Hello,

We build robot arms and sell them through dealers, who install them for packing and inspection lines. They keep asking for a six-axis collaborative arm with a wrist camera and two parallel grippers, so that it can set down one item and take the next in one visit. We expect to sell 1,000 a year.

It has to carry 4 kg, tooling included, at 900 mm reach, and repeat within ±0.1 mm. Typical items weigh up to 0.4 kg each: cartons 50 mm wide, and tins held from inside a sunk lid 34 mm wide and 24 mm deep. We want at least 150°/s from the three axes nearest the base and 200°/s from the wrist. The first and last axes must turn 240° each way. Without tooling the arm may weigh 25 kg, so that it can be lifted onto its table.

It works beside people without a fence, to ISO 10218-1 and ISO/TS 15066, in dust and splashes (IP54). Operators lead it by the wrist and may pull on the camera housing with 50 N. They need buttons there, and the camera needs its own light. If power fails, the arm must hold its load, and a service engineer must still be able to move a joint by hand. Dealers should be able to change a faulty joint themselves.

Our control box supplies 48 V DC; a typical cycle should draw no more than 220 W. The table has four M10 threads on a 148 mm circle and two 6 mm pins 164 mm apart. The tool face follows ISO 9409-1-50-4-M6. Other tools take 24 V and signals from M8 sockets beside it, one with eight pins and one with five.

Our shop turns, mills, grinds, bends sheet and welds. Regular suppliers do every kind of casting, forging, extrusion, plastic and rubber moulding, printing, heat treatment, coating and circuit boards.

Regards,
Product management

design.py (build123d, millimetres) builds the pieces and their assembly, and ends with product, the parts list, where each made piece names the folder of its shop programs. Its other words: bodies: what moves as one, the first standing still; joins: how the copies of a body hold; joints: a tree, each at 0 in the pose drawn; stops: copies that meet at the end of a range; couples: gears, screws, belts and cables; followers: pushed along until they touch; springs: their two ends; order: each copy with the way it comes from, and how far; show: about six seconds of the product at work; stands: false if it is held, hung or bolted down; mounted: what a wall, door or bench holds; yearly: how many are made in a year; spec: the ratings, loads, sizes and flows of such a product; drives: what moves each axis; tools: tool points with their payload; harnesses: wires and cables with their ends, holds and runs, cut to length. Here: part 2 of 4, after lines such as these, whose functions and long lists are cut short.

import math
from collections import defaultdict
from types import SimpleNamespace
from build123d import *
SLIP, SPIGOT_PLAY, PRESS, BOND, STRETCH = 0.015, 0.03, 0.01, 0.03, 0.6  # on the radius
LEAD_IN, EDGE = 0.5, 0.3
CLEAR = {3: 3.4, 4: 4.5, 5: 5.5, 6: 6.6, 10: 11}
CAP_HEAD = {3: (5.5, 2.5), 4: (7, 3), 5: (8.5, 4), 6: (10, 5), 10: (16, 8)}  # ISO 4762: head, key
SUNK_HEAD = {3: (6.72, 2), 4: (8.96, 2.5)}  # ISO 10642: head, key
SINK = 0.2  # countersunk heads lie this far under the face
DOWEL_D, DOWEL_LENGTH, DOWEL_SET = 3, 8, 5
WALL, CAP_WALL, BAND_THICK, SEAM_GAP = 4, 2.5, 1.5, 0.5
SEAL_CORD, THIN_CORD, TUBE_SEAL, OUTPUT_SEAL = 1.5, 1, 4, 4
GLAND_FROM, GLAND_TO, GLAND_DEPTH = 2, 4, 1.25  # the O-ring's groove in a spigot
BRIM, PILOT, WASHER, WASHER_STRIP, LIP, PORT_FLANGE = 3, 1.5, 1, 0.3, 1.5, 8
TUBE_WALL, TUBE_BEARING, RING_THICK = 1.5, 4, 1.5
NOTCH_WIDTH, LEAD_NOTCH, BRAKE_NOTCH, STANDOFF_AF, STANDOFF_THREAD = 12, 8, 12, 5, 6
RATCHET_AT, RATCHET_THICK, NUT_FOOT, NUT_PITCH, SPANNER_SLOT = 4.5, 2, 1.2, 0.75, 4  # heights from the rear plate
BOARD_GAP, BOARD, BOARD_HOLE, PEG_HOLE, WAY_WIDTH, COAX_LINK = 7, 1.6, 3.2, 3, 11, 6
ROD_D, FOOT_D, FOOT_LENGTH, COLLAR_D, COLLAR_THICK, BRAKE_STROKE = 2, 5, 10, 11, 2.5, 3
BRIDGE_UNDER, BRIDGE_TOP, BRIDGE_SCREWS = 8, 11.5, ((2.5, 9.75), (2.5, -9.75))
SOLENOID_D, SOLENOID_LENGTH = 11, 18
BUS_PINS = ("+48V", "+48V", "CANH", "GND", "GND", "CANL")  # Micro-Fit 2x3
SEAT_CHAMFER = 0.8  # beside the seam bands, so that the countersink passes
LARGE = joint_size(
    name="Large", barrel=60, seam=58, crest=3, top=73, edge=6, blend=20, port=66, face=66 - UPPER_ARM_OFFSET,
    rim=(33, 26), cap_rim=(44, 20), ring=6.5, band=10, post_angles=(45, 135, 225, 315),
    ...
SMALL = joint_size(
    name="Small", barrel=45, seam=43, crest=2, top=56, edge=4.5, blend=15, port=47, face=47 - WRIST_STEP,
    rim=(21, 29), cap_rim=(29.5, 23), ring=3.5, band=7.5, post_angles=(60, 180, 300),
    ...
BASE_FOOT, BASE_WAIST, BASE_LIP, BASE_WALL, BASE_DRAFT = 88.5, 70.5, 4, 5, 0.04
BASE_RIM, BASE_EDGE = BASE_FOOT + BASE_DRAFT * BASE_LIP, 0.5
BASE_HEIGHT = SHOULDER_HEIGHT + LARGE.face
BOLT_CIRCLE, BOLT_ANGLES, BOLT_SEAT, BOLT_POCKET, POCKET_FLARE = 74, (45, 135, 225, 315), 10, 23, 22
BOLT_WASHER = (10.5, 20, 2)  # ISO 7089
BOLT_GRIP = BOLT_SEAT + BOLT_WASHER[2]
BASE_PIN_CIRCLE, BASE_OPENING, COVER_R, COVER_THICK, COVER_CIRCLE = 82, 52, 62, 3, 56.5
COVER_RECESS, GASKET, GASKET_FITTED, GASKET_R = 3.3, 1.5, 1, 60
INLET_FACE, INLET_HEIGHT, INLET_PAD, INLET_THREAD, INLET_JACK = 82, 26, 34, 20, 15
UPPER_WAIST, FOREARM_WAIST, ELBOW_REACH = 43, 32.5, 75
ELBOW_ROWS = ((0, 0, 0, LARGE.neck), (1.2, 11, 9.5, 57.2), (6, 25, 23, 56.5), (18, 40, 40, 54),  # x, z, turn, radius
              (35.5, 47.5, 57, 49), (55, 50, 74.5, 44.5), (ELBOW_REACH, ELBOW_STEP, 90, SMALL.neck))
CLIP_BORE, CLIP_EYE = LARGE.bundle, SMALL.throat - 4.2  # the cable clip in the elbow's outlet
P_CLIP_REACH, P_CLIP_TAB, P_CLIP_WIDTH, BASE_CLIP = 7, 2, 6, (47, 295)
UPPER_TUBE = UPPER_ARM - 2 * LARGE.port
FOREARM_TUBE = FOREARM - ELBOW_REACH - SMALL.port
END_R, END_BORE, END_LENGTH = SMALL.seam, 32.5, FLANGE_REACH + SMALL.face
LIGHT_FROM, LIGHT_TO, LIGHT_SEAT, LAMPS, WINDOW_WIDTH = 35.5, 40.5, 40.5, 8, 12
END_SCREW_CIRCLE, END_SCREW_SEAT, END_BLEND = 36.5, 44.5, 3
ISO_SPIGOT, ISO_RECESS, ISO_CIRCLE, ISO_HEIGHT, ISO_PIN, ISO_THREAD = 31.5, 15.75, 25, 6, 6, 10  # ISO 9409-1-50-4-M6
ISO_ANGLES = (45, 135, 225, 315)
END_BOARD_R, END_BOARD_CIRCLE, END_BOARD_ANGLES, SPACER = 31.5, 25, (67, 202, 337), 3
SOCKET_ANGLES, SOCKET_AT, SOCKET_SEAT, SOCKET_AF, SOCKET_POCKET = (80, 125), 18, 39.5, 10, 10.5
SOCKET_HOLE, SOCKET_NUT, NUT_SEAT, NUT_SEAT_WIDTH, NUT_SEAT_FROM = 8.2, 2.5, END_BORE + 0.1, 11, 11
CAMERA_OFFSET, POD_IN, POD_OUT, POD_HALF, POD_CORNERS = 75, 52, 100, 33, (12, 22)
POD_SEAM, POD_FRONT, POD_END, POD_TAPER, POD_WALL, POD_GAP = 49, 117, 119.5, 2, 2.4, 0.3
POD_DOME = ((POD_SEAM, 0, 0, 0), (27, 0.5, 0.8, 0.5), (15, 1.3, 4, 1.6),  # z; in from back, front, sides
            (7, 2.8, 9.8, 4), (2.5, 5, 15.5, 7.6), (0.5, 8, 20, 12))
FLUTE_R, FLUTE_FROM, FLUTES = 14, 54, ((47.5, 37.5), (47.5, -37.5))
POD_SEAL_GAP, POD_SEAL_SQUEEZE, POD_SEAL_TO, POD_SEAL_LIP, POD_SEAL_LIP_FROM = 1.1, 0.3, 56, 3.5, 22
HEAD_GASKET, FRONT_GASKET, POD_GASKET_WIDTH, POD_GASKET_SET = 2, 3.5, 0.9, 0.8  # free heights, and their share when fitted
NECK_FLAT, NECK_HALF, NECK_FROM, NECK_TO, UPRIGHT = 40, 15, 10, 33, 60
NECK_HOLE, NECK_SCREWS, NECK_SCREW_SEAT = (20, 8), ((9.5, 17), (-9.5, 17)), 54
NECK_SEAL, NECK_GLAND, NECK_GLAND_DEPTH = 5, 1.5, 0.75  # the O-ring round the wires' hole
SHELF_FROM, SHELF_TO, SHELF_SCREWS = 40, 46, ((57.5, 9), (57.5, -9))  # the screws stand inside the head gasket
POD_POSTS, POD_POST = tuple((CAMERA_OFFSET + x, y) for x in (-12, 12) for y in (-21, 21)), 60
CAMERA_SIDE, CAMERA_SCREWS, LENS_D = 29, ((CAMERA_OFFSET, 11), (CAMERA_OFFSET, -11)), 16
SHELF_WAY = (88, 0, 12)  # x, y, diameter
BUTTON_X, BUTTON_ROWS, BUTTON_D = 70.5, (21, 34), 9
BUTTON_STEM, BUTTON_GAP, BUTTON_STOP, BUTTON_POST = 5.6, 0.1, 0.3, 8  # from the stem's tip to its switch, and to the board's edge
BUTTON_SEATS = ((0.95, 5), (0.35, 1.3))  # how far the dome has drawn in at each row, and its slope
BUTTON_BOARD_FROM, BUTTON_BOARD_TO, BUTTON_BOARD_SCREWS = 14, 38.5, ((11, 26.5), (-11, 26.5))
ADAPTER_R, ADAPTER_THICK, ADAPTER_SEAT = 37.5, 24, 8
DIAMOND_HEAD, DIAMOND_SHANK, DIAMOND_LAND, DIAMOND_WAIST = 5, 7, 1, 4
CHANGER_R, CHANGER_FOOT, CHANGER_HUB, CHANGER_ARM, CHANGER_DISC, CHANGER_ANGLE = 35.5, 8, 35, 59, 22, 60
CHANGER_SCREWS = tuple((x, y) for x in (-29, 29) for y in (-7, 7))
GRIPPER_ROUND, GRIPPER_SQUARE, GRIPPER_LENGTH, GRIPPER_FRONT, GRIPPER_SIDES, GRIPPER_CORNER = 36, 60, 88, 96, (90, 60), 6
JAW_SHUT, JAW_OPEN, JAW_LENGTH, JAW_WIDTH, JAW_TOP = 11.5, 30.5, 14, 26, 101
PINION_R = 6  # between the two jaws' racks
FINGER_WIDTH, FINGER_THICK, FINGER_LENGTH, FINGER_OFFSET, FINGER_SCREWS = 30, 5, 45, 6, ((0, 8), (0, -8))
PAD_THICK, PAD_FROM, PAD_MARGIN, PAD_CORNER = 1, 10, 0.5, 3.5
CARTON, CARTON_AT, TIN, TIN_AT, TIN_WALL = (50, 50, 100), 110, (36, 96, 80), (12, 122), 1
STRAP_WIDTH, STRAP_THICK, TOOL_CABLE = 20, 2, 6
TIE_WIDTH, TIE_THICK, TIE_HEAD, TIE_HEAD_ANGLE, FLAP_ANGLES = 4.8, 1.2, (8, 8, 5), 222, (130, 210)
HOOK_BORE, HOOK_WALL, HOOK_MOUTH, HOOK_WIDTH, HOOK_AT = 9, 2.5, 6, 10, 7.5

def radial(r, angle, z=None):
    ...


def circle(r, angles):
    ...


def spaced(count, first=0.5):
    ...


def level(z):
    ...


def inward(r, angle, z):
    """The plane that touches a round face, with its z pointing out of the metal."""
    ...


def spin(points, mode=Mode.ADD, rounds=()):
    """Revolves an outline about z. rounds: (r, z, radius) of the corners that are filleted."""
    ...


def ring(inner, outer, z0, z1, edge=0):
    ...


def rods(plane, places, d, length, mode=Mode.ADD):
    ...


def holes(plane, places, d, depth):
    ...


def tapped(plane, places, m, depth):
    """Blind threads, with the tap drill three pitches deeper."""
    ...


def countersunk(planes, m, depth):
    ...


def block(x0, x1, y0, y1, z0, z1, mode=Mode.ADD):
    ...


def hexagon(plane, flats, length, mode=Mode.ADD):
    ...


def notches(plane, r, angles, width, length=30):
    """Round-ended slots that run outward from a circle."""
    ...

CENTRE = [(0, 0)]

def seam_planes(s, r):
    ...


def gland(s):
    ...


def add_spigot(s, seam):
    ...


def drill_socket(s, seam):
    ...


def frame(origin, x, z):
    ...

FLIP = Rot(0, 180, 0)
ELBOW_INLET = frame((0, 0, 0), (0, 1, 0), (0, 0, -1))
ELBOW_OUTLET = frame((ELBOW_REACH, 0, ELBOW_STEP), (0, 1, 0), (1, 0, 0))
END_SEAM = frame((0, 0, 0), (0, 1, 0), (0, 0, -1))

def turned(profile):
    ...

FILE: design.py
def make_output_encoder_ring(s): return turned(ring(s.tube - 0.5, s.tracks[0] + 3, s.rings_at - RING_THICK, s.rings_at, 0.1))
def make_motor_encoder_ring(s): return turned(ring(s.tracks[1] - 3, s.tracks[1] + 3, s.nut_top - 0.5, s.rings_at))


def make_grommet(hole, bundle):
    """Slit, so that it goes round the harness after the plug has passed the board."""
    bore, r, lip = bundle / 2 - 0.1, hole / 2, hole / 2 + 0.7
    return turned([(bore, -1.2, EDGE), (lip, -1.2, EDGE), (lip, 0), (r, 0), (r, BOARD), (lip, BOARD), (lip, BOARD + 1.2, EDGE), (bore, BOARD + 1.2, EDGE)])


def make_o_ring(bore, cord=SEAL_CORD):
    with BuildPart() as piece:
        Torus(bore + cord / 2, cord / 2)
    return piece.part


def make_encoder_head():
    with BuildPart() as piece:
        block(-2.5, 2.5, -2.5, 2.5, -1.4, 0)
    return piece.part


def make_stacking_connector(s):
    half = 1.27 * s.stack_rows / 2
    with BuildPart() as piece:
        block(-1.7, 1.7, -half, half, 0, 2.5)
        block(-1.5, 1.5, -half - 0.2, half + 0.2, 2.5, BOARD_GAP)
    return piece.part


def make_solenoid():
    """From the top of the bridge, into which its nose is screwed."""
    nose, way = BRIDGE_UNDER - BRIDGE_TOP, ROD_D / 2 + 0.05
    return turned([(way, nose, LEAD_IN), (3, nose, EDGE), (3, 0), (SOLENOID_D / 2, 0), (SOLENOID_D / 2, SOLENOID_LENGTH, LEAD_IN), (way, SOLENOID_LENGTH),
                   (way, SOLENOID_LENGTH - 2), (2.8, SOLENOID_LENGTH - 2), (2.8, 1), (way, 1)])


def make_solenoid_plunger():
    """Pulled in, with its push rod on the brake pin. Its tail stands out on top, where the cap's button frees the joint."""
    rod, tip = ROD_D / 2, RATCHET_AT - BRAKE_STROKE + COLLAR_THICK - BRIDGE_TOP
    shoulder, tail = SOLENOID_LENGTH - 2 - BRAKE_STROKE, SOLENOID_LENGTH + 2
    return turned([(0, tip), (rod, tip, EDGE), (rod, 1), (2.75, 1), (2.75, shoulder), (rod, shoulder), (rod, tail, EDGE), (0, tail)])


# ---------------------------------------------------------------- base, upper arm, elbow and forearm
INLET = Plane((0, INLET_FACE, INLET_HEIGHT), x_dir=(1, 0, 0), z_dir=(0, 1, 0))
UNDERSIDE = Plane((0, 0, 0), x_dir=(1, 0, 0), z_dir=(0, 0, -1))
COVER_ANGLES, EARTH_AT = (0, 90, 180, 270), (0, -47)
BASE_FLOOR, BASE_ROOF = 8, BASE_HEIGHT - 7
BASE_CLIP_SEAT = Plane(radial(*BASE_CLIP, BASE_ROOF), x_dir=radial(-1, BASE_CLIP[1], 0), z_dir=(0, 0, -1))


def base_flare(wall=0, under=0):
    with BuildPart(mode=Mode.PRIVATE) as body:
        with BuildSketch(Plane.XZ):
            with BuildLine():
                side = ThreePointArc((BASE_FOOT - wall, BASE_LIP), (BASE_WAIST - wall, (BASE_LIP + BASE_HEIGHT) / 2), (LARGE.neck - wall, BASE_HEIGHT))
                Polyline(side @ 1, (0, BASE_HEIGHT), (0, -under), (BASE_FOOT - wall + BASE_DRAFT * (BASE_LIP + under), -under), side @ 0)
            make_face()
        revolve(axis=Axis.Z)
    return body.part


def inlet_pad(face, width):
    with BuildPart(mode=Mode.PRIVATE) as pad:
        with BuildSketch(INLET.offset(face - INLET_FACE)):
            with BuildLine():
                crown = CenterArc((0, 0), width / 2, 183, 174)
                Polyline(crown @ 1, (width / 2 + 1.2, INLET_HEIGHT - 2), (-width / 2 - 1.2, INLET_HEIGHT - 2), crown @ 0)
            make_face()
        extrude(amount=-30)
        split(bisect_by=Plane((0, face, 0), z_dir=(0, 1, 0.03)), keep=Keep.BOTTOM)
    return pad.part


def bolt_pockets(z, wall=0):
    """The scallops round the hold-down screws, which widen toward the foot's rim."""
    r = BOLT_POCKET / 2 + wall
    with BuildSketch(mode=Mode.PRIVATE) as scallop:
        with BuildLine():
            back = CenterArc((0, 0), r, 90 + POCKET_FLARE, 180 - 2 * POCKET_FLARE)
            Polyline(back @ 1, back @ 1 + radial(30, -POCKET_FLARE), back @ 0 + radial(30, POCKET_FLARE), back @ 0)
        make_face()
    with BuildSketch(level(z)) as scallops:
        with Locations(*[Rot(0, 0, a) * Pos(BOLT_CIRCLE, 0) for a in BOLT_ANGLES]):
            add(scallop.sketch)
    return scallops.sketch


def base_skin(stock=0):
    with BuildPart(mode=Mode.PRIVATE) as skin:
        add(base_flare(under=stock))
        add(inlet_pad(INLET_FACE + 2, INLET_PAD))
        extrude(bolt_pockets(BOLT_SEAT + 1), BASE_HEIGHT - BOLT_SEAT - 2, taper=-2, mode=Mode.SUBTRACT)
    return skin.part


def base_room(prints=1):
    with BuildPart(mode=Mode.PRIVATE) as room:
        add(base_flare(BASE_WALL + 0.5))
        add(inlet_pad(INLET_FACE - 7, INLET_PAD - 2 * BASE_WALL))
        split(bisect_by=level(BASE_FLOOR), keep=Keep.TOP)
        split(bisect_by=level(BASE_ROOF), keep=Keep.BOTTOM)
        extrude(bolt_pockets(0, BASE_WALL), BASE_HEIGHT, taper=-2, mode=Mode.SUBTRACT)
        spin([(0, -prints), (BASE_OPENING, -prints), (BASE_OPENING, BASE_FLOOR + 1), (LARGE.throat, BASE_FLOOR + 1),
              (LARGE.throat, BASE_HEIGHT + LARGE.socket + prints), (0, BASE_HEIGHT + LARGE.socket + prints)])
    return room.part


def make_base():
    with BuildPart() as piece:
        add(base_skin())
        add(base_room(), mode=Mode.SUBTRACT)
        add_spigot(LARGE, Pos(0, 0, BASE_HEIGHT))
        chamfer(piece.faces().sort_by(Axis.Z)[0].outer_wire().edges(), BASE_EDGE)
        holes(level(BOLT_SEAT + 1), circle(BOLT_CIRCLE, BOLT_ANGLES), BOLT_POCKET - 2, 1)
        holes(level(BOLT_SEAT), circle(BOLT_CIRCLE, BOLT_ANGLES), CLEAR[10], BOLT_SEAT)
        holes(UNDERSIDE, circle(BASE_PIN_CIRCLE, (0, 180)), 6, 5)
        holes(UNDERSIDE, CENTRE, 2 * COVER_R + 1, COVER_RECESS)
        holes(UNDERSIDE, CENTRE, 2 * GASKET_R + 1, COVER_RECESS + GASKET_FITTED)
        holes(UNDERSIDE, circle(COVER_CIRCLE, COVER_ANGLES), 3, BASE_FLOOR)
        tapped(UNDERSIDE.offset(-BASE_ROOF), [EARTH_AT], 4, 7)
        tapped(BASE_CLIP_SEAT, CENTRE, 3, 7)
        rods(INLET, CENTRE, INLET_PAD - 3, 5, Mode.SUBTRACT)
        holes(INLET, CENTRE, INLET_THREAD, 10)
    return piece.part


def make_base_cover():
    with BuildPart() as piece:
        rods(Plane.XY, CENTRE, 2 * COVER_R, COVER_THICK)
        countersunk([Pos(*p, COVER_THICK) for p in circle(COVER_CIRCLE, COVER_ANGLES)], 3, COVER_THICK + 1)
    return piece.part


def make_base_gasket():
    """Closed-cell foam, squeezed by a third when the cover seats on its land."""
    with BuildPart() as piece:
        spin(ring(BASE_OPENING, GASKET_R, 0, GASKET))
        holes(level(GASKET), circle(COVER_CIRCLE, COVER_ANGLES), CLEAR[3], GASKET)
    return piece.part


def tube_body(s, length, waist, wall=0):
    """The waisted stretch between a link's two sockets; with a wall, the room in it as cast."""
    start, middle, mouth = s.ring + s.band, length / 2, s.spigot - 1.5
    first = s.socket + 16 if wall else start
    r = waist + (s.neck - waist) * ((middle - first) / (middle - start)) ** 2 - wall
    end = [(mouth, s.socket + 1), (mouth, 0), (0, 0)] if wall else [(0, start)]
    with BuildPart(mode=Mode.PRIVATE) as body:
        with BuildSketch(Plane.XZ):
            with BuildLine():
                side = ThreePointArc((r, first), (waist - wall, middle), (r, length - first))
                Polyline(side @ 0, *end, *[(x, length - z) for x, z in end[::-1]], side @ 1)
            make_face()
        revolve(axis=Axis.Z)
    return body.part


def tube_socket_profile(s):
    return [(s.spigot, 0, LEAD_IN), (s.neck, 0, EDGE), (s.neck, s.ring, SEAT_CHAMFER), (s.groove, s.ring), (s.groove, s.ring + s.band), (s.spigot, s.ring + s.band)]


def link_tube(s, length, waist):
    start = s.ring + s.band
    with BuildPart() as piece:
        add(tube_body(s, length, waist))
        add(tube_body(s, length, waist, WALL), mode=Mode.SUBTRACT)
        for seam in (Pos(), Pos(0, 0, length) * FLIP):
            add(seam * turned(tube_socket_profile(s)))
            add(seam * turned([(s.neck - SEAT_CHAMFER, start), (s.neck + 1, start), (s.neck + 1, start + 1 + SEAT_CHAMFER)]), mode=Mode.SUBTRACT)
            rods(Plane(seam), CENTRE, 2 * s.spigot, s.socket, Mode.SUBTRACT)
            drill_socket(s, seam)
    return piece.part


def make_upper_arm(): return link_tube(LARGE, UPPER_TUBE, UPPER_WAIST)
def make_forearm(): return link_tube(SMALL, FOREARM_TUBE, FOREARM_WAIST)


def elbow_body(wall=0):
    with BuildPart(mode=Mode.PRIVATE) as body:
        for x, z, turn, radius in ELBOW_ROWS:
            with BuildSketch(Plane(Pos(x, 0, z) * Rot(0, turn, 0) * Rot(0, 0, 20))):
                Circle(radius - wall)
        loft()
    return body.part


def elbow_room(prints=1):
    with BuildPart(mode=Mode.PRIVATE) as room:
        add(elbow_body(WALL + 0.5))
        for seam in (ELBOW_INLET, ELBOW_OUTLET):
            split(bisect_by=Plane(seam).offset(-PORT_FLANGE), keep=Keep.BOTTOM)
        for s, seam in ((LARGE, ELBOW_INLET), (SMALL, ELBOW_OUTLET)):
            rods(Plane(seam).offset(-PORT_FLANGE - 1), CENTRE, 2 * s.throat, PORT_FLANGE + 1 + s.socket + prints)
    return room.part


def make_elbow():
    with BuildPart() as piece:
        add(elbow_body())
        add(elbow_room(), mode=Mode.SUBTRACT)
        add_spigot(LARGE, ELBOW_INLET)
        add_spigot(SMALL, ELBOW_OUTLET)
    return piece.part


# ---------------------------------------------------------------- end module and camera pod
def across(x):
    """A plane square to the camera's arm, with y and z as its axes."""
    return Plane.YZ.offset(x)


def socket_seat(angle):
    return Plane(radial(SOCKET_SEAT, angle, SOCKET_AT), x_dir=radial(1, angle + 90, 0), z_dir=radial(1, angle, 0))


def end_body_profile():
    s, back = SMALL, SEAM_GAP - SMALL.socket
    return [(s.throat, back, EDGE), (s.spigot - SPIGOT_PLAY, back, LEAD_IN), (s.spigot - SPIGOT_PLAY, 0), (END_R, 0, EDGE), (END_R, LIGHT_FROM, EDGE), (LIGHT_SEAT, LIGHT_FROM),
            (LIGHT_SEAT, LIGHT_TO, EDGE), (END_BORE, LIGHT_TO, EDGE), (END_BORE, 3), (s.throat, 1)]


def make_end_body():
    with BuildPart() as piece:
        spin(end_body_profile())
        add(END_SEAM * gland(SMALL), mode=Mode.SUBTRACT)
        for plane in seam_planes(SMALL, SMALL.spigot):
            holes(Plane(END_SEAM * plane.location), CENTRE, 3, 10)
        holes(Plane(END_SEAM), [(SMALL.dowel_circle, 0)], DOWEL_D - 2 * PRESS, DOWEL_SET + 1)
        extrude(notches(level(LIGHT_TO), 20, spaced(LAMPS, 0), WINDOW_WIDTH), LIGHT_FROM + 1 - LIGHT_TO, mode=Mode.SUBTRACT)
        tapped(level(LIGHT_TO), circle(END_SCREW_CIRCLE, spaced(LAMPS)), 3, 7.5)
        block(NECK_FLAT, END_R, -END_R, END_R, NECK_FROM - 0.1, NECK_TO + 0.1, Mode.SUBTRACT)
        holes(across(NECK_FLAT), [(0, NECK_HOLE[0])], NECK_HOLE[1], 12)
        holes(across(NECK_FLAT), NECK_SCREWS, 4, 12)
        for angle in SOCKET_ANGLES:  # a hexagon keeps each socket from turning, and its nut bears on a flat inside
            with BuildSketch(socket_seat(angle)) as pocket:
                RegularPolygon(SOCKET_POCKET / 2, 6, major_radius=False)
                fillet(pocket.vertices(), 1.5)
            extrude(amount=END_R - SOCKET_SEAT, mode=Mode.SUBTRACT)
            holes(socket_seat(angle), CENTRE, SOCKET_HOLE, 9)
            with BuildSketch(level(NUT_SEAT_FROM)):
                with Locations(Rot(0, 0, angle) * Pos(NUT_SEAT - 4, 0)):
                    SlotCenterToCenter(NUT_SEAT_WIDTH, 8, rotation=90)
            extrude(amount=LIGHT_TO, mode=Mode.SUBTRACT)
    return piece.part


def light_ring_profile():
    """It floats between two O-rings, which lie in its rebates."""
    low, high, rebate, deep = LIGHT_FROM + 0.05, LIGHT_TO - 0.05, LIGHT_SEAT + 1.3 * THIN_CORD, 0.8 * THIN_CORD
    return [(LIGHT_SEAT + 0.2, LIGHT_FROM + deep), (rebate, LIGHT_FROM + deep), (rebate, low), (END_R, low), (END_R - 0.1, high), (rebate, high),
            (rebate, LIGHT_TO - deep), (LIGHT_SEAT + 0.1, LIGHT_TO - deep)]


def make_light_ring():
    return turned(light_ring_profile())


def tool_flange_profile():
    shoulder, pilot = END_LENGTH - ISO_HEIGHT, END_BORE - SLIP
    return [(0, LIGHT_TO - 1), (pilot, LIGHT_TO - 1, EDGE), (pilot, LIGHT_TO), (END_R, LIGHT_TO, EDGE), (END_R, shoulder), (ISO_SPIGOT - PRESS, shoulder),
            (ISO_SPIGOT - PRESS, END_LENGTH, LEAD_IN), (ISO_RECESS, END_LENGTH, LEAD_IN), (ISO_RECESS, shoulder), (0, shoulder)]


def make_tool_flange():
    with BuildPart() as piece:
        spin(tool_flange_profile(), rounds=[(END_R, END_LENGTH - ISO_HEIGHT, END_BLEND)])
        tapped(level(END_LENGTH), circle(ISO_CIRCLE, ISO_ANGLES), 6, ISO_THREAD)
        holes(level(END_LENGTH), circle(ISO_CIRCLE, (0, 180)), ISO_PIN, 7)
        holes(level(END_LENGTH), circle(END_SCREW_CIRCLE, spaced(LAMPS)), 6, END_LENGTH - END_SCREW_SEAT)
        holes(level(END_SCREW_SEAT), circle(END_SCREW_CIRCLE, spaced(LAMPS)), CLEAR[3], 5)
        tapped(UNDERSIDE.offset(1 - LIGHT_TO), circle(END_BOARD_CIRCLE, END_BOARD_ANGLES), 3, 7.5)
    return piece.part


def make_end_board():
    with BuildPart() as piece:
        rods(Plane.XY, CENTRE, 2 * END_BOARD_R, BOARD)
        holes(level(BOARD), circle(END_BOARD_CIRCLE, END_BOARD_ANGLES), BOARD_HOLE, BOARD)
    return piece.part


NECK_SEAT = across(NECK_FLAT).location * Pos(0, NECK_HOLE[0])


def make_camera_bracket():
    with BuildPart() as piece:
        block(NECK_FLAT, UPRIGHT, -NECK_HALF, NECK_HALF, NECK_FROM, SHELF_FROM)
        block(NECK_FLAT, POD_IN, -NECK_HALF, NECK_HALF, NECK_TO, SHELF_FROM, Mode.SUBTRACT)
        fillet(piece.edges().filter_by(Axis.X).group_by(Axis.Z)[0], 4)
        holes(across(UPRIGHT), [(0, NECK_HOLE[0])], NECK_HOLE[1], UPRIGHT)
        add(NECK_SEAT * turned(ring(NECK_SEAL, NECK_SEAL + NECK_GLAND, 0, NECK_GLAND_DEPTH)), mode=Mode.SUBTRACT)
        holes(across(UPRIGHT), NECK_SCREWS, CLEAR[4], UPRIGHT)
        holes(across(UPRIGHT), NECK_SCREWS, 8, UPRIGHT - NECK_SCREW_SEAT)
        tapped(across(UPRIGHT), BUTTON_BOARD_SCREWS, 3, 7.5)
        tapped(level(SHELF_FROM), SHELF_SCREWS, 3, 7.5)
    return piece.part


def pod_section(z, back=0, front=0, sides=0, wall=0):
    """The pod's outline: flat toward the wrist, well rounded away from it."""
    x0, x1, half = POD_IN + back + wall, POD_OUT - front - wall, POD_HALF - sides - wall
    share = (POD_OUT - POD_IN - back - front) / (POD_OUT - POD_IN)
    with BuildSketch(level(z)) as outline:
        with Locations(((x0 + x1) / 2, 0)):
            Rectangle(x1 - x0, 2 * half)
        fillet(outline.vertices().group_by(Axis.X)[0], POD_CORNERS[0] * share - wall)
        fillet(outline.vertices().group_by(Axis.X)[-1], POD_CORNERS[1] * share - wall)
    return outline.sketch


def pod_taper(z0, wall0, z1, wall1, mode=Mode.ADD):
    loft([pod_section(z0, wall=wall0), pod_section(z1, wall=wall1)], ruled=True, mode=mode)


def pod_flutes(z0, wall0, z1, wall1):
    """The hollows down the two corners that face the tool."""
    with Locations(*[(*p, z0) for p in FLUTES]):
        Cone(FLUTE_R + wall0, FLUTE_R + wall1, z1 - z0, rotation=(0, 0, 180), align=STANDING, mode=Mode.SUBTRACT)


def pod_slice(z0, wall0, z1, wall1):
    with BuildPart(mode=Mode.PRIVATE) as body:
        pod_taper(z0, wall0, z1, wall1)
        if z0 > FLUTE_FROM:
            pod_flutes(z0, wall0, z1, wall1)
    return body.part


def pod_side(side, z, depth, slope=0):
    return Plane((BUTTON_X, side * (POD_HALF - depth), z), x_dir=(1, 0, 0), z_dir=(0, side, -math.tan(math.radians(slope))))


SHELF_MID, SHELF_INSET, STANDING = (SHELF_FROM + SHELF_TO) / 2, POD_WALL + 0.25, (Align.CENTER, Align.CENTER, Align.MIN)
TONGUE_END, FRONT_LEDGE = SHELF_TO + POD_GASKET_SET * HEAD_GASKET, POD_FRONT - POD_GASKET_SET * FRONT_GASKET
HEAD_REBATE = (SHELF_TO, POD_WALL / 2 + 0.1, POD_SEAM, POD_WALL / 2)
FRONT_REBATE = (FRONT_LEDGE, POD_TAPER + POD_WALL / 2, POD_FRONT, POD_TAPER + POD_WALL / 2 - 0.1)
BUTTON_PLANES = [pod_side(side, z, *seat) for side in (1, -1) for z, seat in zip(BUTTON_ROWS, BUTTON_SEATS)]
BUTTON_TIPS = [tuple(plane.offset(-BUTTON_STEM).origin)[1:] for plane in BUTTON_PLANES]  # on the button board


def make_camera_shelf():
    with BuildPart() as piece:
        extrude(pod_section(SHELF_FROM, 0.25, 0.25, wall=SHELF_INSET), SHELF_TO - SHELF_FROM)
        block(POD_IN, UPRIGHT, -NECK_HALF, NECK_HALF, SHELF_FROM, SHELF_TO)
        with BuildSketch(level(SHELF_FROM)):  # room for the pod's seal
            with Locations(*[(POD_SEAL_TO - 5, side * (NECK_HALF + 2.6)) for side in (1, -1)]):
                SlotCenterToCenter(10, 5.2)
        extrude(amount=SHELF_TO - SHELF_FROM, mode=Mode.SUBTRACT)
        holes(level(SHELF_TO), [SHELF_WAY[:2]], SHELF_WAY[2], 6)
        holes(level(SHELF_TO), CAMERA_SCREWS + SHELF_SCREWS, CLEAR[3], 6)
        holes(level(SHELF_TO), POD_POSTS, 3, 6)
        for side in (1, -1):
            tapped(pod_side(side, SHELF_MID, SHELF_INSET), CENTRE, 3, 7)
    return piece.part


def pod_head_skin():
    with BuildPart(mode=Mode.PRIVATE) as skin:
        for rows in (POD_DOME[:2], POD_DOME[1:]):
            loft([pod_section(*row) for row in rows])
    return skin.part


def pod_head_room():
    rows = [(z + POD_WALL * (k / (len(POD_DOME) - 1)) ** 4, *rest, POD_WALL * (1 - 0.7 * (k / (len(POD_DOME) - 1)) ** 6)) for k, (z, *rest) in enumerate(POD_DOME)]
    with BuildPart(mode=Mode.PRIVATE) as room:
        for stretch in (rows[:2], rows[1:]):
            loft([pod_section(*row) for row in stretch])
    return room.part


def pod_head_notch(gap=POD_SEAL_GAP, end=POD_SEAM + 5, draft=0.01):
    """The opening that passes over the bracket."""
    half, start = NECK_HALF + gap, NECK_FROM - gap
    wide = half + draft * (end - start)
    with BuildPart(mode=Mode.PRIVATE) as notch:
        with BuildSketch(across(POD_IN - 2)) as outline:
            Polygon((-half, start), (half, start), (wide, end), (-wide, end), align=None)
            fillet(outline.vertices().group_by(Axis.Y)[0], 4 + gap)
        extrude(amount=10)
    return notch.part


def make_pod_seal():
    """A horseshoe round bracket and shelf, squeezed by the head's notch and kept in by a lip on each leg, behind the wall. The head's gasket closes it at the top."""
    with BuildPart() as piece:
        block(POD_IN, UPRIGHT, -NECK_HALF - POD_SEAL_LIP, NECK_HALF + POD_SEAL_LIP, POD_SEAL_LIP_FROM, SHELF_TO)
        add(pod_head_room(), mode=Mode.INTERSECT)
        add(pod_head_notch(POD_SEAL_GAP + POD_SEAL_SQUEEZE, SHELF_TO))
        add(pod_head_notch(0, SHELF_TO, 0), mode=Mode.SUBTRACT)
        add(pod_head_skin(), mode=Mode.INTERSECT)
        split(bisect_by=across(POD_SEAL_TO), keep=Keep.BOTTOM)
    return piece.part


def make_pod_head():
    with BuildPart() as piece:
        add(pod_head_skin())
        add(pod_head_room(), mode=Mode.SUBTRACT)
        pod_taper(*HEAD_REBATE, Mode.SUBTRACT)
        add(pod_head_notch(), mode=Mode.SUBTRACT)
        for plane in BUTTON_PLANES:
            holes(plane.offset(0.5), CENTRE, BUTTON_D, 5)
        countersunk([pod_side(side, SHELF_MID, 0).location for side in (1, -1)], 3, 4)
    return piece.part


def pod_shell_room():
    with BuildPart(mode=Mode.PRIVATE) as room:
        pod_taper(TONGUE_END, POD_WALL, POD_FRONT, POD_WALL + POD_TAPER)
        pod_flutes(FLUTE_FROM - POD_WALL, POD_WALL, POD_FRONT, POD_WALL + POD_TAPER)
        fillet(room.edges(Select.NEW).filter_by_position(Axis.Z, TONGUE_END, FRONT_LEDGE), POD_WALL / 2)  # where the flutes meet the wall
    return room.part


def pod_shell_skin():
    with BuildPart(mode=Mode.PRIVATE) as skin:
        pod_taper(POD_SEAM + POD_GAP, 0, POD_FRONT - POD_GAP, POD_TAPER)
        pod_flutes(FLUTE_FROM, 0, POD_FRONT, POD_TAPER)
        pod_taper(TONGUE_END, POD_WALL / 2 + 0.2, POD_SEAM + POD_GAP, POD_WALL / 2 + 0.1)
    return skin.part


def make_pod_shell():
    """It floats between two gaskets, which the diffuser's screws squeeze by 1.1 mm in all."""
    with BuildPart() as piece:
        add(pod_shell_skin())
        add(pod_shell_room(), mode=Mode.SUBTRACT)
        add(pod_slice(*FRONT_REBATE), mode=Mode.SUBTRACT)
    return piece.part


def pod_gasket_sides(rebate, free):
    """What a gasket's outer and inner faces enclose. It is drawn equally far into the ledge and into what presses it."""
    start, wall = rebate[0] - (1 - POD_GASKET_SET) * free / 2, rebate[1] + 0.1
    return (pod_slice(start, wall, start + free, wall + 0.05), pod_slice(start, wall + POD_GASKET_WIDTH + 0.05, start + free, wall + POD_GASKET_WIDTH))


def pod_gasket(rebate, free):
    outside, inside = pod_gasket_sides(rebate, free)
    with BuildPart() as piece:
        add(outside)
        add(inside, mode=Mode.SUBTRACT)
    return piece.part


def make_pod_head_gasket(): return pod_gasket(HEAD_REBATE, HEAD_GASKET)
def make_pod_front_gasket(): return pod_gasket(FRONT_REBATE, FRONT_GASKET)


LIGHT_BOARD_AT, DIFFUSER_SEAT = SHELF_TO + POD_POST, POD_END - 1.7


def make_diffuser():
    inside, lip = POD_WALL + POD_TAPER + 0.1, FRONT_LEDGE - 1.2
    with BuildPart() as piece:
        add(pod_slice(lip, inside + 0.1, POD_FRONT, inside))
        add(pod_slice(lip, inside + 1.3, POD_FRONT, inside + 1.4), mode=Mode.SUBTRACT)
        pod_taper(POD_FRONT, POD_TAPER, POD_END, POD_TAPER + 0.8)
        pod_flutes(POD_FRONT, POD_TAPER, POD_END, POD_TAPER + 0.8)
        with Locations(*[(*p, LIGHT_BOARD_AT + BOARD) for p in POD_POSTS]):
            Cone(3.7, 3.9, POD_FRONT - LIGHT_BOARD_AT - BOARD, align=STANDING)
            Cone(1.9, CLEAR[3] / 2, POD_FRONT - LIGHT_BOARD_AT - BOARD, align=STANDING, mode=Mode.SUBTRACT)
        holes(level(POD_END), POD_POSTS, CLEAR[3], POD_END - POD_FRONT)
        holes(level(POD_END), POD_POSTS, 6.2, POD_END - DIFFUSER_SEAT)
        holes(level(POD_END), [(CAMERA_OFFSET, 0)], LENS_D, 3)
        holes(level(POD_END), [(CAMERA_OFFSET, 0)], LENS_D + 4.2, 1.2)
    return piece.part


def make_light_board():
    inside = POD_WALL + POD_TAPER + 0.6
    with BuildPart() as piece:
        extrude(pod_section(0, wall=inside), BOARD)
        holes(level(BOARD), FLUTES, 2 * (FLUTE_R + inside), BOARD)
        holes(level(BOARD), [(CAMERA_OFFSET, 0)], LENS_D + 2, BOARD)
        holes(level(BOARD), POD_POSTS, BOARD_HOLE, BOARD)
    return piece.part


def make_button_board():
    """Its sides follow the dome, so that all four switches stand equally near their buttons."""
    (y0, z0), (y1, z1) = BUTTON_TIPS[:2]
    edge = [(y0 - BUTTON_STOP + (y1 - y0) * (z - z0) / (z1 - z0), z) for z in (BUTTON_BOARD_FROM, BUTTON_BOARD_TO)]
    with BuildPart() as piece:
        with BuildSketch() as outline:
            Polygon(*edge, *[(-y, z) for y, z in edge[::-1]], align=None)
            fillet(outline.vertices(), 1)
        extrude(amount=BOARD)
        holes(level(BOARD), BUTTON_BOARD_SCREWS, BOARD_HOLE, BOARD)
        extrude(notches(Plane((0, NECK_HOLE[0], 0)), 0, [-90], 7), BOARD, mode=Mode.SUBTRACT)  # open, so that the board lifts off the wires
    return piece.part


def button_profile():
    """From the pod's outer face. A barbed collar seals in the wall; the stem that meets the switch hangs in a web, which brings it back."""
    r, web, behind = BUTTON_D / 2 + 0.2, 0.6, -POD_WALL - 0.1
    return [(0, -BUTTON_STEM), (1.1, -BUTTON_STEM), (2, 0), (3.5, 0), (3.5, behind - 1), (r - 0.3, behind - 1), (r + 0.4, behind), (r, behind), (r, 0), (r + 0.6, 0),
            (r + 0.6, web, 0.3), (2.3, web), (1.8, web + 0.5), (0, web + 0.5)]


def make_button():
    return turned(button_profile())


def make_camera():
    with BuildPart() as piece:
        with BuildSketch():
            RectangleRounded(CAMERA_SIDE, CAMERA_SIDE, 2)
        extrude(amount=CAMERA_SIDE)
        front = POD_FRONT - SHELF_TO - 1
        spin([(0, CAMERA_SIDE), (13, CAMERA_SIDE), (13, 54, 1), (LENS_D / 2, 54), (LENS_D / 2, front), (6.5, front), (4, front - 2), (0, front - 1.5)])
        rods(Plane.XY, [(0, y) for _, y in CAMERA_SCREWS], 3, 6, Mode.SUBTRACT)
    return piece.part


def make_camera_glass():
    return turned(ring(0, LENS_D / 2 + 2, 0, 1.1))


def make_tool_socket(pins):
    """M8 panel socket to IEC 61076-2-104."""
    with BuildPart() as piece:
        hexagon(Plane.XY, SOCKET_AF, 3)
        rods(Plane.XY, CENTRE, 8, -10)
        holes(level(3), CENTRE, 7, 3)
        holes(Plane.XY, circle(2, spaced(pins - 1)) + CENTRE, 0.8, 4)
    return piece.part


def make_socket_nut():
    with BuildPart() as piece:
        hexagon(Plane.XY, SOCKET_AF, SOCKET_NUT)
        holes(level(SOCKET_NUT), CENTRE, 8, SOCKET_NUT)
    return piece.part


def make_base_connector():
    """M23 receptacle for the cable from the control box"""
    with BuildPart() as piece:
        hexagon(Plane.XY, 25, 4)
        spin([(0, -9), (INLET_THREAD / 2, -9, LEAD_IN), (INLET_THREAD / 2, 0), (11.5, 0), (11.5, 20, LEAD_IN), (9.5, 20), (9.5, 8), (0, 8)])
        rods(level(8), circle(6, spaced(len(BUS_PINS) + 1)) + CENTRE, 1.5, 8)
        rods(Plane.XY, CENTRE, 6.35, -INLET_JACK)  # its coax contact ends in an SMA jack
    return piece.part

# ---------------------------------------------------------------- adapter, changer and grippers
def adapter_profile():
    return [(0, -4), (ISO_RECESS - SLIP, -4, LEAD_IN), (ISO_RECESS - SLIP, 0), (ADAPTER_R, 0, LEAD_IN), (ADAPTER_R, ADAPTER_THICK, 1.5),
            (ISO_RECESS, ADAPTER_THICK, LEAD_IN), (ISO_RECESS, 4), (0, 4)]


def make_tool_adapter():
    top = level(ADAPTER_THICK)
    with BuildPart() as piece:
        spin(adapter_profile())
        holes(top, circle(ISO_CIRCLE, ISO_ANGLES), CLEAR[6], ADAPTER_THICK)
        holes(top, circle(ISO_CIRCLE, ISO_ANGLES), 11, ADAPTER_THICK - ADAPTER_SEAT)
        tapped(top, CHANGER_SCREWS, 5, 10)
        holes(UNDERSIDE, [(ISO_CIRCLE, 0)], ISO_PIN - 2 * PRESS, 8)
    return piece.part


def make_tool_dowel():
    """A diamond pin, from the adapter's face. The pilot centres the adapter; the pin's two lands stand across the line to it, and only clock it."""
    head = ISO_PIN / 2 - PRESS / 2
    land = math.sqrt(head ** 2 - (DIAMOND_LAND / 2) ** 2)
    with BuildPart() as piece:
        spin([(0, -DIAMOND_HEAD), (head, -DIAMOND_HEAD, LEAD_IN), (head, 0), (ISO_PIN / 2, 0), (ISO_PIN / 2, DIAMOND_SHANK, LEAD_IN), (0, DIAMOND_SHANK)])
        with BuildSketch(), PolarLocations(0, 2):
            Polygon((DIAMOND_LAND / 2, land), (DIAMOND_WAIST / 2, 0), (DIAMOND_LAND / 2, -land), (ISO_PIN, -land), (ISO_PIN, land), align=None)
        extrude(amount=-DIAMOND_HEAD, mode=Mode.SUBTRACT)
    return piece.part


def changer_face(side):
    return Pos(0, 0, CHANGER_HUB) * Rot(side * CHANGER_ANGLE, 0, 0) * Pos(0, 0, CHANGER_ARM)


def make_dual_changer():
    with BuildPart() as piece:
        spin([(0, -3), (ISO_RECESS - SLIP, -3, LEAD_IN), (ISO_RECESS - SLIP, 0), (CHANGER_R, 0), (CHANGER_R, CHANGER_FOOT, 1), (0, CHANGER_FOOT)])
        with BuildSketch(Plane.YZ) as web:
            corners = [(changer_face(side) * Pos(0, side * y, 1 - CHANGER_DISC)).position for side, y in ((-1, -26), (-1, 26), (1, 26), (1, -26))]
            Polygon((24, CHANGER_FOOT), (24, 24), *[(c.Y, c.Z) for c in corners], (-24, 24), (-24, CHANGER_FOOT), align=None)
        extrude(amount=22, both=True)
        for side in (1, -1):
            add(changer_face(side) * turned([(0, -CHANGER_DISC), (CHANGER_R, -CHANGER_DISC, 2), (CHANGER_R, 0, 1), (26, 0), (26, 5, LEAD_IN), (0, 5)]))
        holes(level(CHANGER_FOOT), CHANGER_SCREWS, CLEAR[5], CHANGER_FOOT)
        holes(Plane(TOOL_PLUG), CENTRE, 8, 7)
    return piece.part


TOOL_PLUG = frame((0, -24, 16), (1, 0, 0), (0, -1, 0))


def make_tool_plug():
    return turned([(0, -7), (4, -7, EDGE), (4, 0), (5.5, 0), (5.5, 10), (5, 10), (5, 20), (3.6, 28), (0, 28)])


def pinion_profile(play=0):
    z = GRIPPER_LENGTH - 10
    return [(0, z - 10 - play), (4 + play, z - 10 - play), (4 + play, z - 7 + play), (3 + play, z - 7 + play), (3 + play, z), (PINION_R, z), (PINION_R, z + 5), (0, z + 5)]


def make_gripper_pinion():
    return turned(pinion_profile())


def make_gripper_body():
    with BuildPart() as piece:
        with BuildSketch(level(5)):
            RectangleRounded(*GRIPPER_SIDES, GRIPPER_CORNER)
        extrude(amount=GRIPPER_LENGTH - 5)
        diagonal, waist = math.hypot(*GRIPPER_SIDES) / 2, CHANGER_R - 1
        spin([(0, 5), (waist, 5), (waist, GRIPPER_ROUND), (diagonal, GRIPPER_SQUARE), (diagonal, GRIPPER_LENGTH), (0, GRIPPER_LENGTH)], Mode.INTERSECT,
             [(waist, GRIPPER_ROUND, 30)])  # the flare meets the flat sides in an arched crease
        spin([(0, 5), (26, 5), (26, 0), (CHANGER_R, 0, 1), (CHANGER_R, GRIPPER_ROUND + 4), (GRIPPER_SIDES[1] / 2 - 1, GRIPPER_SQUARE + 14), (0, GRIPPER_SQUARE + 14)])
        with BuildSketch(level(GRIPPER_LENGTH - 5)):
            Rectangle(100, 100)
            RectangleRounded(GRIPPER_SIDES[0] - 1.6, GRIPPER_SIDES[1] - 1.6, GRIPPER_CORNER - 0.8, mode=Mode.SUBTRACT)
        extrude(amount=1.5, mode=Mode.SUBTRACT)
        reach, half = JAW_OPEN + JAW_LENGTH / 2, JAW_WIDTH / 2 + 2.05
        block(-reach, reach, -half, half, GRIPPER_LENGTH - 10.05, GRIPPER_LENGTH, Mode.SUBTRACT)
        spin(pinion_profile(0.03), Mode.SUBTRACT)
    return piece.part


def make_gripper_front():
    half = JAW_WIDTH / 2 + 0.05
    with BuildPart() as piece:
        with BuildSketch(level(GRIPPER_LENGTH)):
            RectangleRounded(GRIPPER_SIDES[0] - 2, GRIPPER_SIDES[1] - 2, GRIPPER_CORNER - 1)
        extrude(amount=GRIPPER_FRONT - GRIPPER_LENGTH)
        fillet(piece.edges().group_by(Axis.Z)[-1], 2)
        for x0, x1 in ((JAW_SHUT, JAW_OPEN), (-JAW_OPEN, -JAW_SHUT)):
            block(x0 - JAW_LENGTH / 2, x1 + JAW_LENGTH / 2, -half, half, GRIPPER_LENGTH, GRIPPER_FRONT, Mode.SUBTRACT)
    return piece.part


def make_gripper_jaw():
    x, y, z = JAW_LENGTH / 2, JAW_WIDTH / 2, GRIPPER_LENGTH
    with BuildPart() as piece:
        block(-x, x, -y, y, z - 4, JAW_TOP)
        block(-x, x, -y - 2, y + 2, z - 4, z - 0.05)
        block(-x, x, PINION_R + 0.05, y + 2, z - 10, z - 4)
        block(-42, x, PINION_R + 0.05, y + 2, z - 10, z - 5)  # rack
        holes(level(JAW_TOP), FINGER_SCREWS, 4, 9)
    return piece.part


def make_finger():
    back = FINGER_OFFSET + FINGER_THICK
    with BuildPart() as piece:
        with BuildSketch(Plane.YZ.offset(-FINGER_OFFSET)) as outline:
            Rectangle(FINGER_WIDTH, FINGER_LENGTH, align=(Align.CENTER, Align.MIN))
            fillet(outline.vertices().group_by(Axis.Y)[-1], 4)
        extrude(amount=FINGER_OFFSET + back)
        block(-FINGER_OFFSET, FINGER_OFFSET, -FINGER_WIDTH, FINGER_WIDTH, FINGER_THICK, FINGER_LENGTH, Mode.SUBTRACT)
        fillet(piece.edges().filter_by(Axis.Y).sort_by_distance((FINGER_OFFSET, 0, FINGER_THICK))[0], 1)
        holes(level(FINGER_THICK), FINGER_SCREWS, CLEAR[4], FINGER_THICK)
    return piece.part


def make_finger_pad():
    with BuildPart() as piece:
        with BuildSketch():
            RectangleRounded(FINGER_WIDTH - 2 * PAD_MARGIN, FINGER_LENGTH - PAD_FROM - PAD_MARGIN, PAD_CORNER)
        extrude(amount=PAD_THICK)
    return piece.part


def make_carton():
    with BuildPart() as piece:
        Box(*CARTON, align=STANDING)
        fillet(piece.edges(), 1.5)
    return piece.part


def make_tin():
    with BuildPart() as piece:
        with BuildSketch():
            RectangleRounded(TIN[0], TIN[1], 5)
        extrude(amount=TIN[2])
        with BuildSketch():
            RectangleRounded(TIN[0] - 2 * TIN_WALL, TIN[1] - 2 * TIN_WALL, 5 - TIN_WALL)
        extrude(amount=JAW_TOP + FINGER_LENGTH - TIN_AT[1], mode=Mode.SUBTRACT)  # the sunk lid, in which the fingers grip
    return piece.part


def make_cable_clip():
    with BuildPart() as piece:
        with BuildSketch():
            Circle(SMALL.throat - BOND)
            Circle(SMALL.throat - 1.5, mode=Mode.SUBTRACT)
            Rectangle(20, SMALL.throat, align=(Align.CENTER, Align.MIN), mode=Mode.INTERSECT)
            with Locations((0, CLIP_EYE)):
                Circle(CLIP_BORE / 2 + 1.2)
                Circle(CLIP_BORE / 2, mode=Mode.SUBTRACT)
                Rectangle(0.5, 5, align=(Align.CENTER, Align.MAX), mode=Mode.SUBTRACT)
        extrude(amount=6, both=True)
    return piece.part


def p_clip_eye(s):
    return P_CLIP_REACH, 0, (s.bundle + P_CLIP_TAB) / 2


def make_p_clip(s):
    """From its screw; the bundle runs along y."""
    x, _, z = p_clip_eye(s)
    with BuildPart() as piece:
        with BuildSketch(Plane.XZ):
            with Locations((-3.5, 0)):
                Rectangle(x + 3.5, P_CLIP_TAB, align=Align.MIN)
            with Locations((x, z)):
                Circle(z - 0.05)
                Circle(s.bundle / 2, mode=Mode.SUBTRACT)
        extrude(amount=P_CLIP_WIDTH / 2, both=True)
        holes(level(P_CLIP_TAB), CENTRE, BOARD_HOLE, P_CLIP_TAB)
    return piece.part


def strap_eye(waist):
    return waist + STRAP_THICK + TOOL_CABLE / 2


def strap_outline(waist, over=0):
    with BuildSketch(mode=Mode.PRIVATE) as outline:
        Circle(waist + STRAP_THICK + over)
        with Locations((strap_eye(waist), 0)):
            Circle(TOOL_CABLE / 2 + STRAP_THICK - 0.5 + over)
    return outline.sketch


def make_strap(waist, flap=()):
    """flap: the angles between which its free end lies over a cable tie."""
    with BuildPart() as piece:
        if flap:
            with BuildSketch():
                add(strap_outline(waist, STRAP_THICK))
                Polygon((0, 0), *circle(2 * waist, flap), align=None, mode=Mode.INTERSECT)
            extrude(amount=STRAP_WIDTH / 2, both=True)
            extrude(strap_outline(waist, TIE_THICK + 0.05), TIE_WIDTH / 2, both=True, mode=Mode.SUBTRACT)
        extrude(strap_outline(waist), STRAP_WIDTH / 2, both=True)
        holes(level(STRAP_WIDTH / 2), [(strap_eye(waist), 0)], TOOL_CABLE + 0.1, STRAP_WIDTH)
        holes(level(STRAP_WIDTH / 2), CENTRE, 2 * waist + 0.1, STRAP_WIDTH)
    return piece.part


def make_cable_tie():
    with BuildPart() as piece:
        extrude(strap_outline(UPPER_WAIST, TIE_THICK), TIE_WIDTH / 2, both=True)
        with Locations(inward(UPPER_WAIST + STRAP_THICK + 0.1, TIE_HEAD_ANGLE, 0)):
            Box(*TIE_HEAD, align=STANDING)
        extrude(strap_outline(UPPER_WAIST), STRAP_WIDTH / 2, both=True, mode=Mode.SUBTRACT)
    return piece.part


def make_cable_hook():
    """From the adapter's axis; its foot follows the adapter's rim."""
    outside = HOOK_BORE / 2 + HOOK_WALL
    with BuildPart() as piece:
        with BuildSketch(Plane.YZ):
            with Locations((ADAPTER_R + outside, HOOK_AT)):
                Circle(outside)
                Rectangle(outside + 1, 2 * outside, align=(Align.MAX, Align.CENTER))
                Circle(HOOK_BORE / 2, mode=Mode.SUBTRACT)
                Rectangle(outside, HOOK_MOUTH, align=(Align.MIN, Align.CENTER), mode=Mode.SUBTRACT)
        extrude(amount=HOOK_WIDTH / 2, both=True)
        rods(Plane.XY, CENTRE, 2 * (ADAPTER_R + BOND), ADAPTER_THICK, Mode.SUBTRACT)
    return piece.part


# ---------------------------------------------------------------- standard parts
def make_cap_screw(m, length):
    head, key = CAP_HEAD[m]
    with BuildPart() as piece:
        spin([(0, -length), (m / 2, -length, 0.1 * m), (m / 2, 0), (head / 2, 0), (head / 2, m, 0.1 * m), (0, m)])
        hexagon(level(m), key, -0.55 * m, Mode.SUBTRACT)
    return piece.part


def make_sunk_screw(m, length):
    head, key = SUNK_HEAD[m]
    with BuildPart() as piece:
        spin([(0, -length), (m / 2, -length, 0.1 * m), (m / 2, (m - head) / 2), (head / 2, 0), (0, 0)])
        hexagon(Plane.XY, key, -0.4 * m, Mode.SUBTRACT)
    return piece.part


def make_button_head_screw(m, length):
    with BuildPart() as piece:
        with BuildSketch(Plane.XZ):
            with BuildLine():
                dome = RadiusArc((0.38 * m, 0.55 * m), (0.95 * m, 0.08 * m), m)
                Polyline(dome @ 1, (0.95 * m, 0), (m / 2, 0), (m / 2, 0.1 * m - length), (0.4 * m, -length), (0, -length), (0, 0.55 * m), dome @ 0)
            make_face()
        revolve(axis=Axis.Z)
        hexagon(level(0.55 * m), SUNK_HEAD[m][1], -0.35 * m, Mode.SUBTRACT)
    return piece.part


def make_standoff(length):
    with BuildPart() as piece:
        hexagon(Plane.XY, STANDOFF_AF, length)
        rods(Plane.XY, CENTRE, 3, -STANDOFF_THREAD)
        holes(level(length), CENTRE, 3, min(length - 1.5, 9))
    return piece.part


def make_dowel(d, length): return turned(ring(0, d / 2, 0, length, 0.1 * d))
def make_bolt_washer(): return turned(ring(BOLT_WASHER[0] / 2, BOLT_WASHER[1] / 2, 0, BOLT_WASHER[2]))
def make_hold_down_screw(): return make_cap_screw(10, BOLT_GRIP)  # drawn without the 18 mm that go into the table
def make_board_spacer(): return turned(ring(1.6, 3, 0, SPACER))


# ---------------------------------------------------------------- where each copy stands, what holds it, and when it goes in
# Brake nuts and the screws that clamp metal go in with threadlocker, which also seals through threads. Glue on a round seat is a retaining compound.
PLACES, BODIES = defaultdict(list), defaultdict(list, base=[])
JOINS, JOINTS, COUPLES, FOLLOWERS, DRIVES, STOPS, SPRINGS = [], [], [], [], [], [], []
UP, DOWN = (0, 0, 1), (0, 0, -1)


def point(at, x=0, y=0, z=0):
    return [round(v, 3) for v in (at * Pos(x, y, z)).position]


def way(at, direction=UP):
    return [round(v, 6) for v in (at * Pos(*direction)).position - at.position]


def put(piece, body, at):
    PLACES[piece].append(at)
    BODIES[body].append(name := f"{piece}-{len(PLACES[piece])}")
    return name


def step(copies, at, direction=UP, travel=150):
    return {"put": [copies] if isinstance(copies, str) else copies, "from": way(at, direction), "travel": travel}


def group(name, first, *steps):
    return {"group": name, "steps": [{"put": [first] if isinstance(first, str) else first}, *steps]}


def fasten(piece, body, at, places, z, direction=UP):
    """The step that puts a pattern of screws or standoffs, coming from that direction."""
    turn = Pos() if direction == UP else FLIP
    return step([put(piece, body, at * Pos(*p, z) * turn) for p in places], at, direction, 100)


def one_by_one(piece, body, places, travel=25):
    return [step(put(piece, body, at), at, UP, travel) for at in places]


def close_seam(s, body, seam, coming, direction):
    """Dowel, O-ring, link, radial screws, and the band that covers them."""
    dowel, seal = put("Dowel", body, seam * Pos(s.dowel_circle, 0, -DOWEL_SET)), put(f"{s.name} seam seal", body, seam * Pos(0, 0, (GLAND_FROM + GLAND_TO) / 2))
    screws = one_by_one(f"Countersunk M{s.screw}x{s.seam_screw}", body, [seam * p.location for p in seam_planes(s, s.groove - SINK)])
    band = put(f"{s.name} seam band", body, seam * Pos(0, 0, s.ring))
    return step(dowel, seam, UP, 30), {"put": [seal], "in_place": "opened"}, [step(coming, seam, direction, 60), *screws, {"put": [band], "in_place": "opened"}]
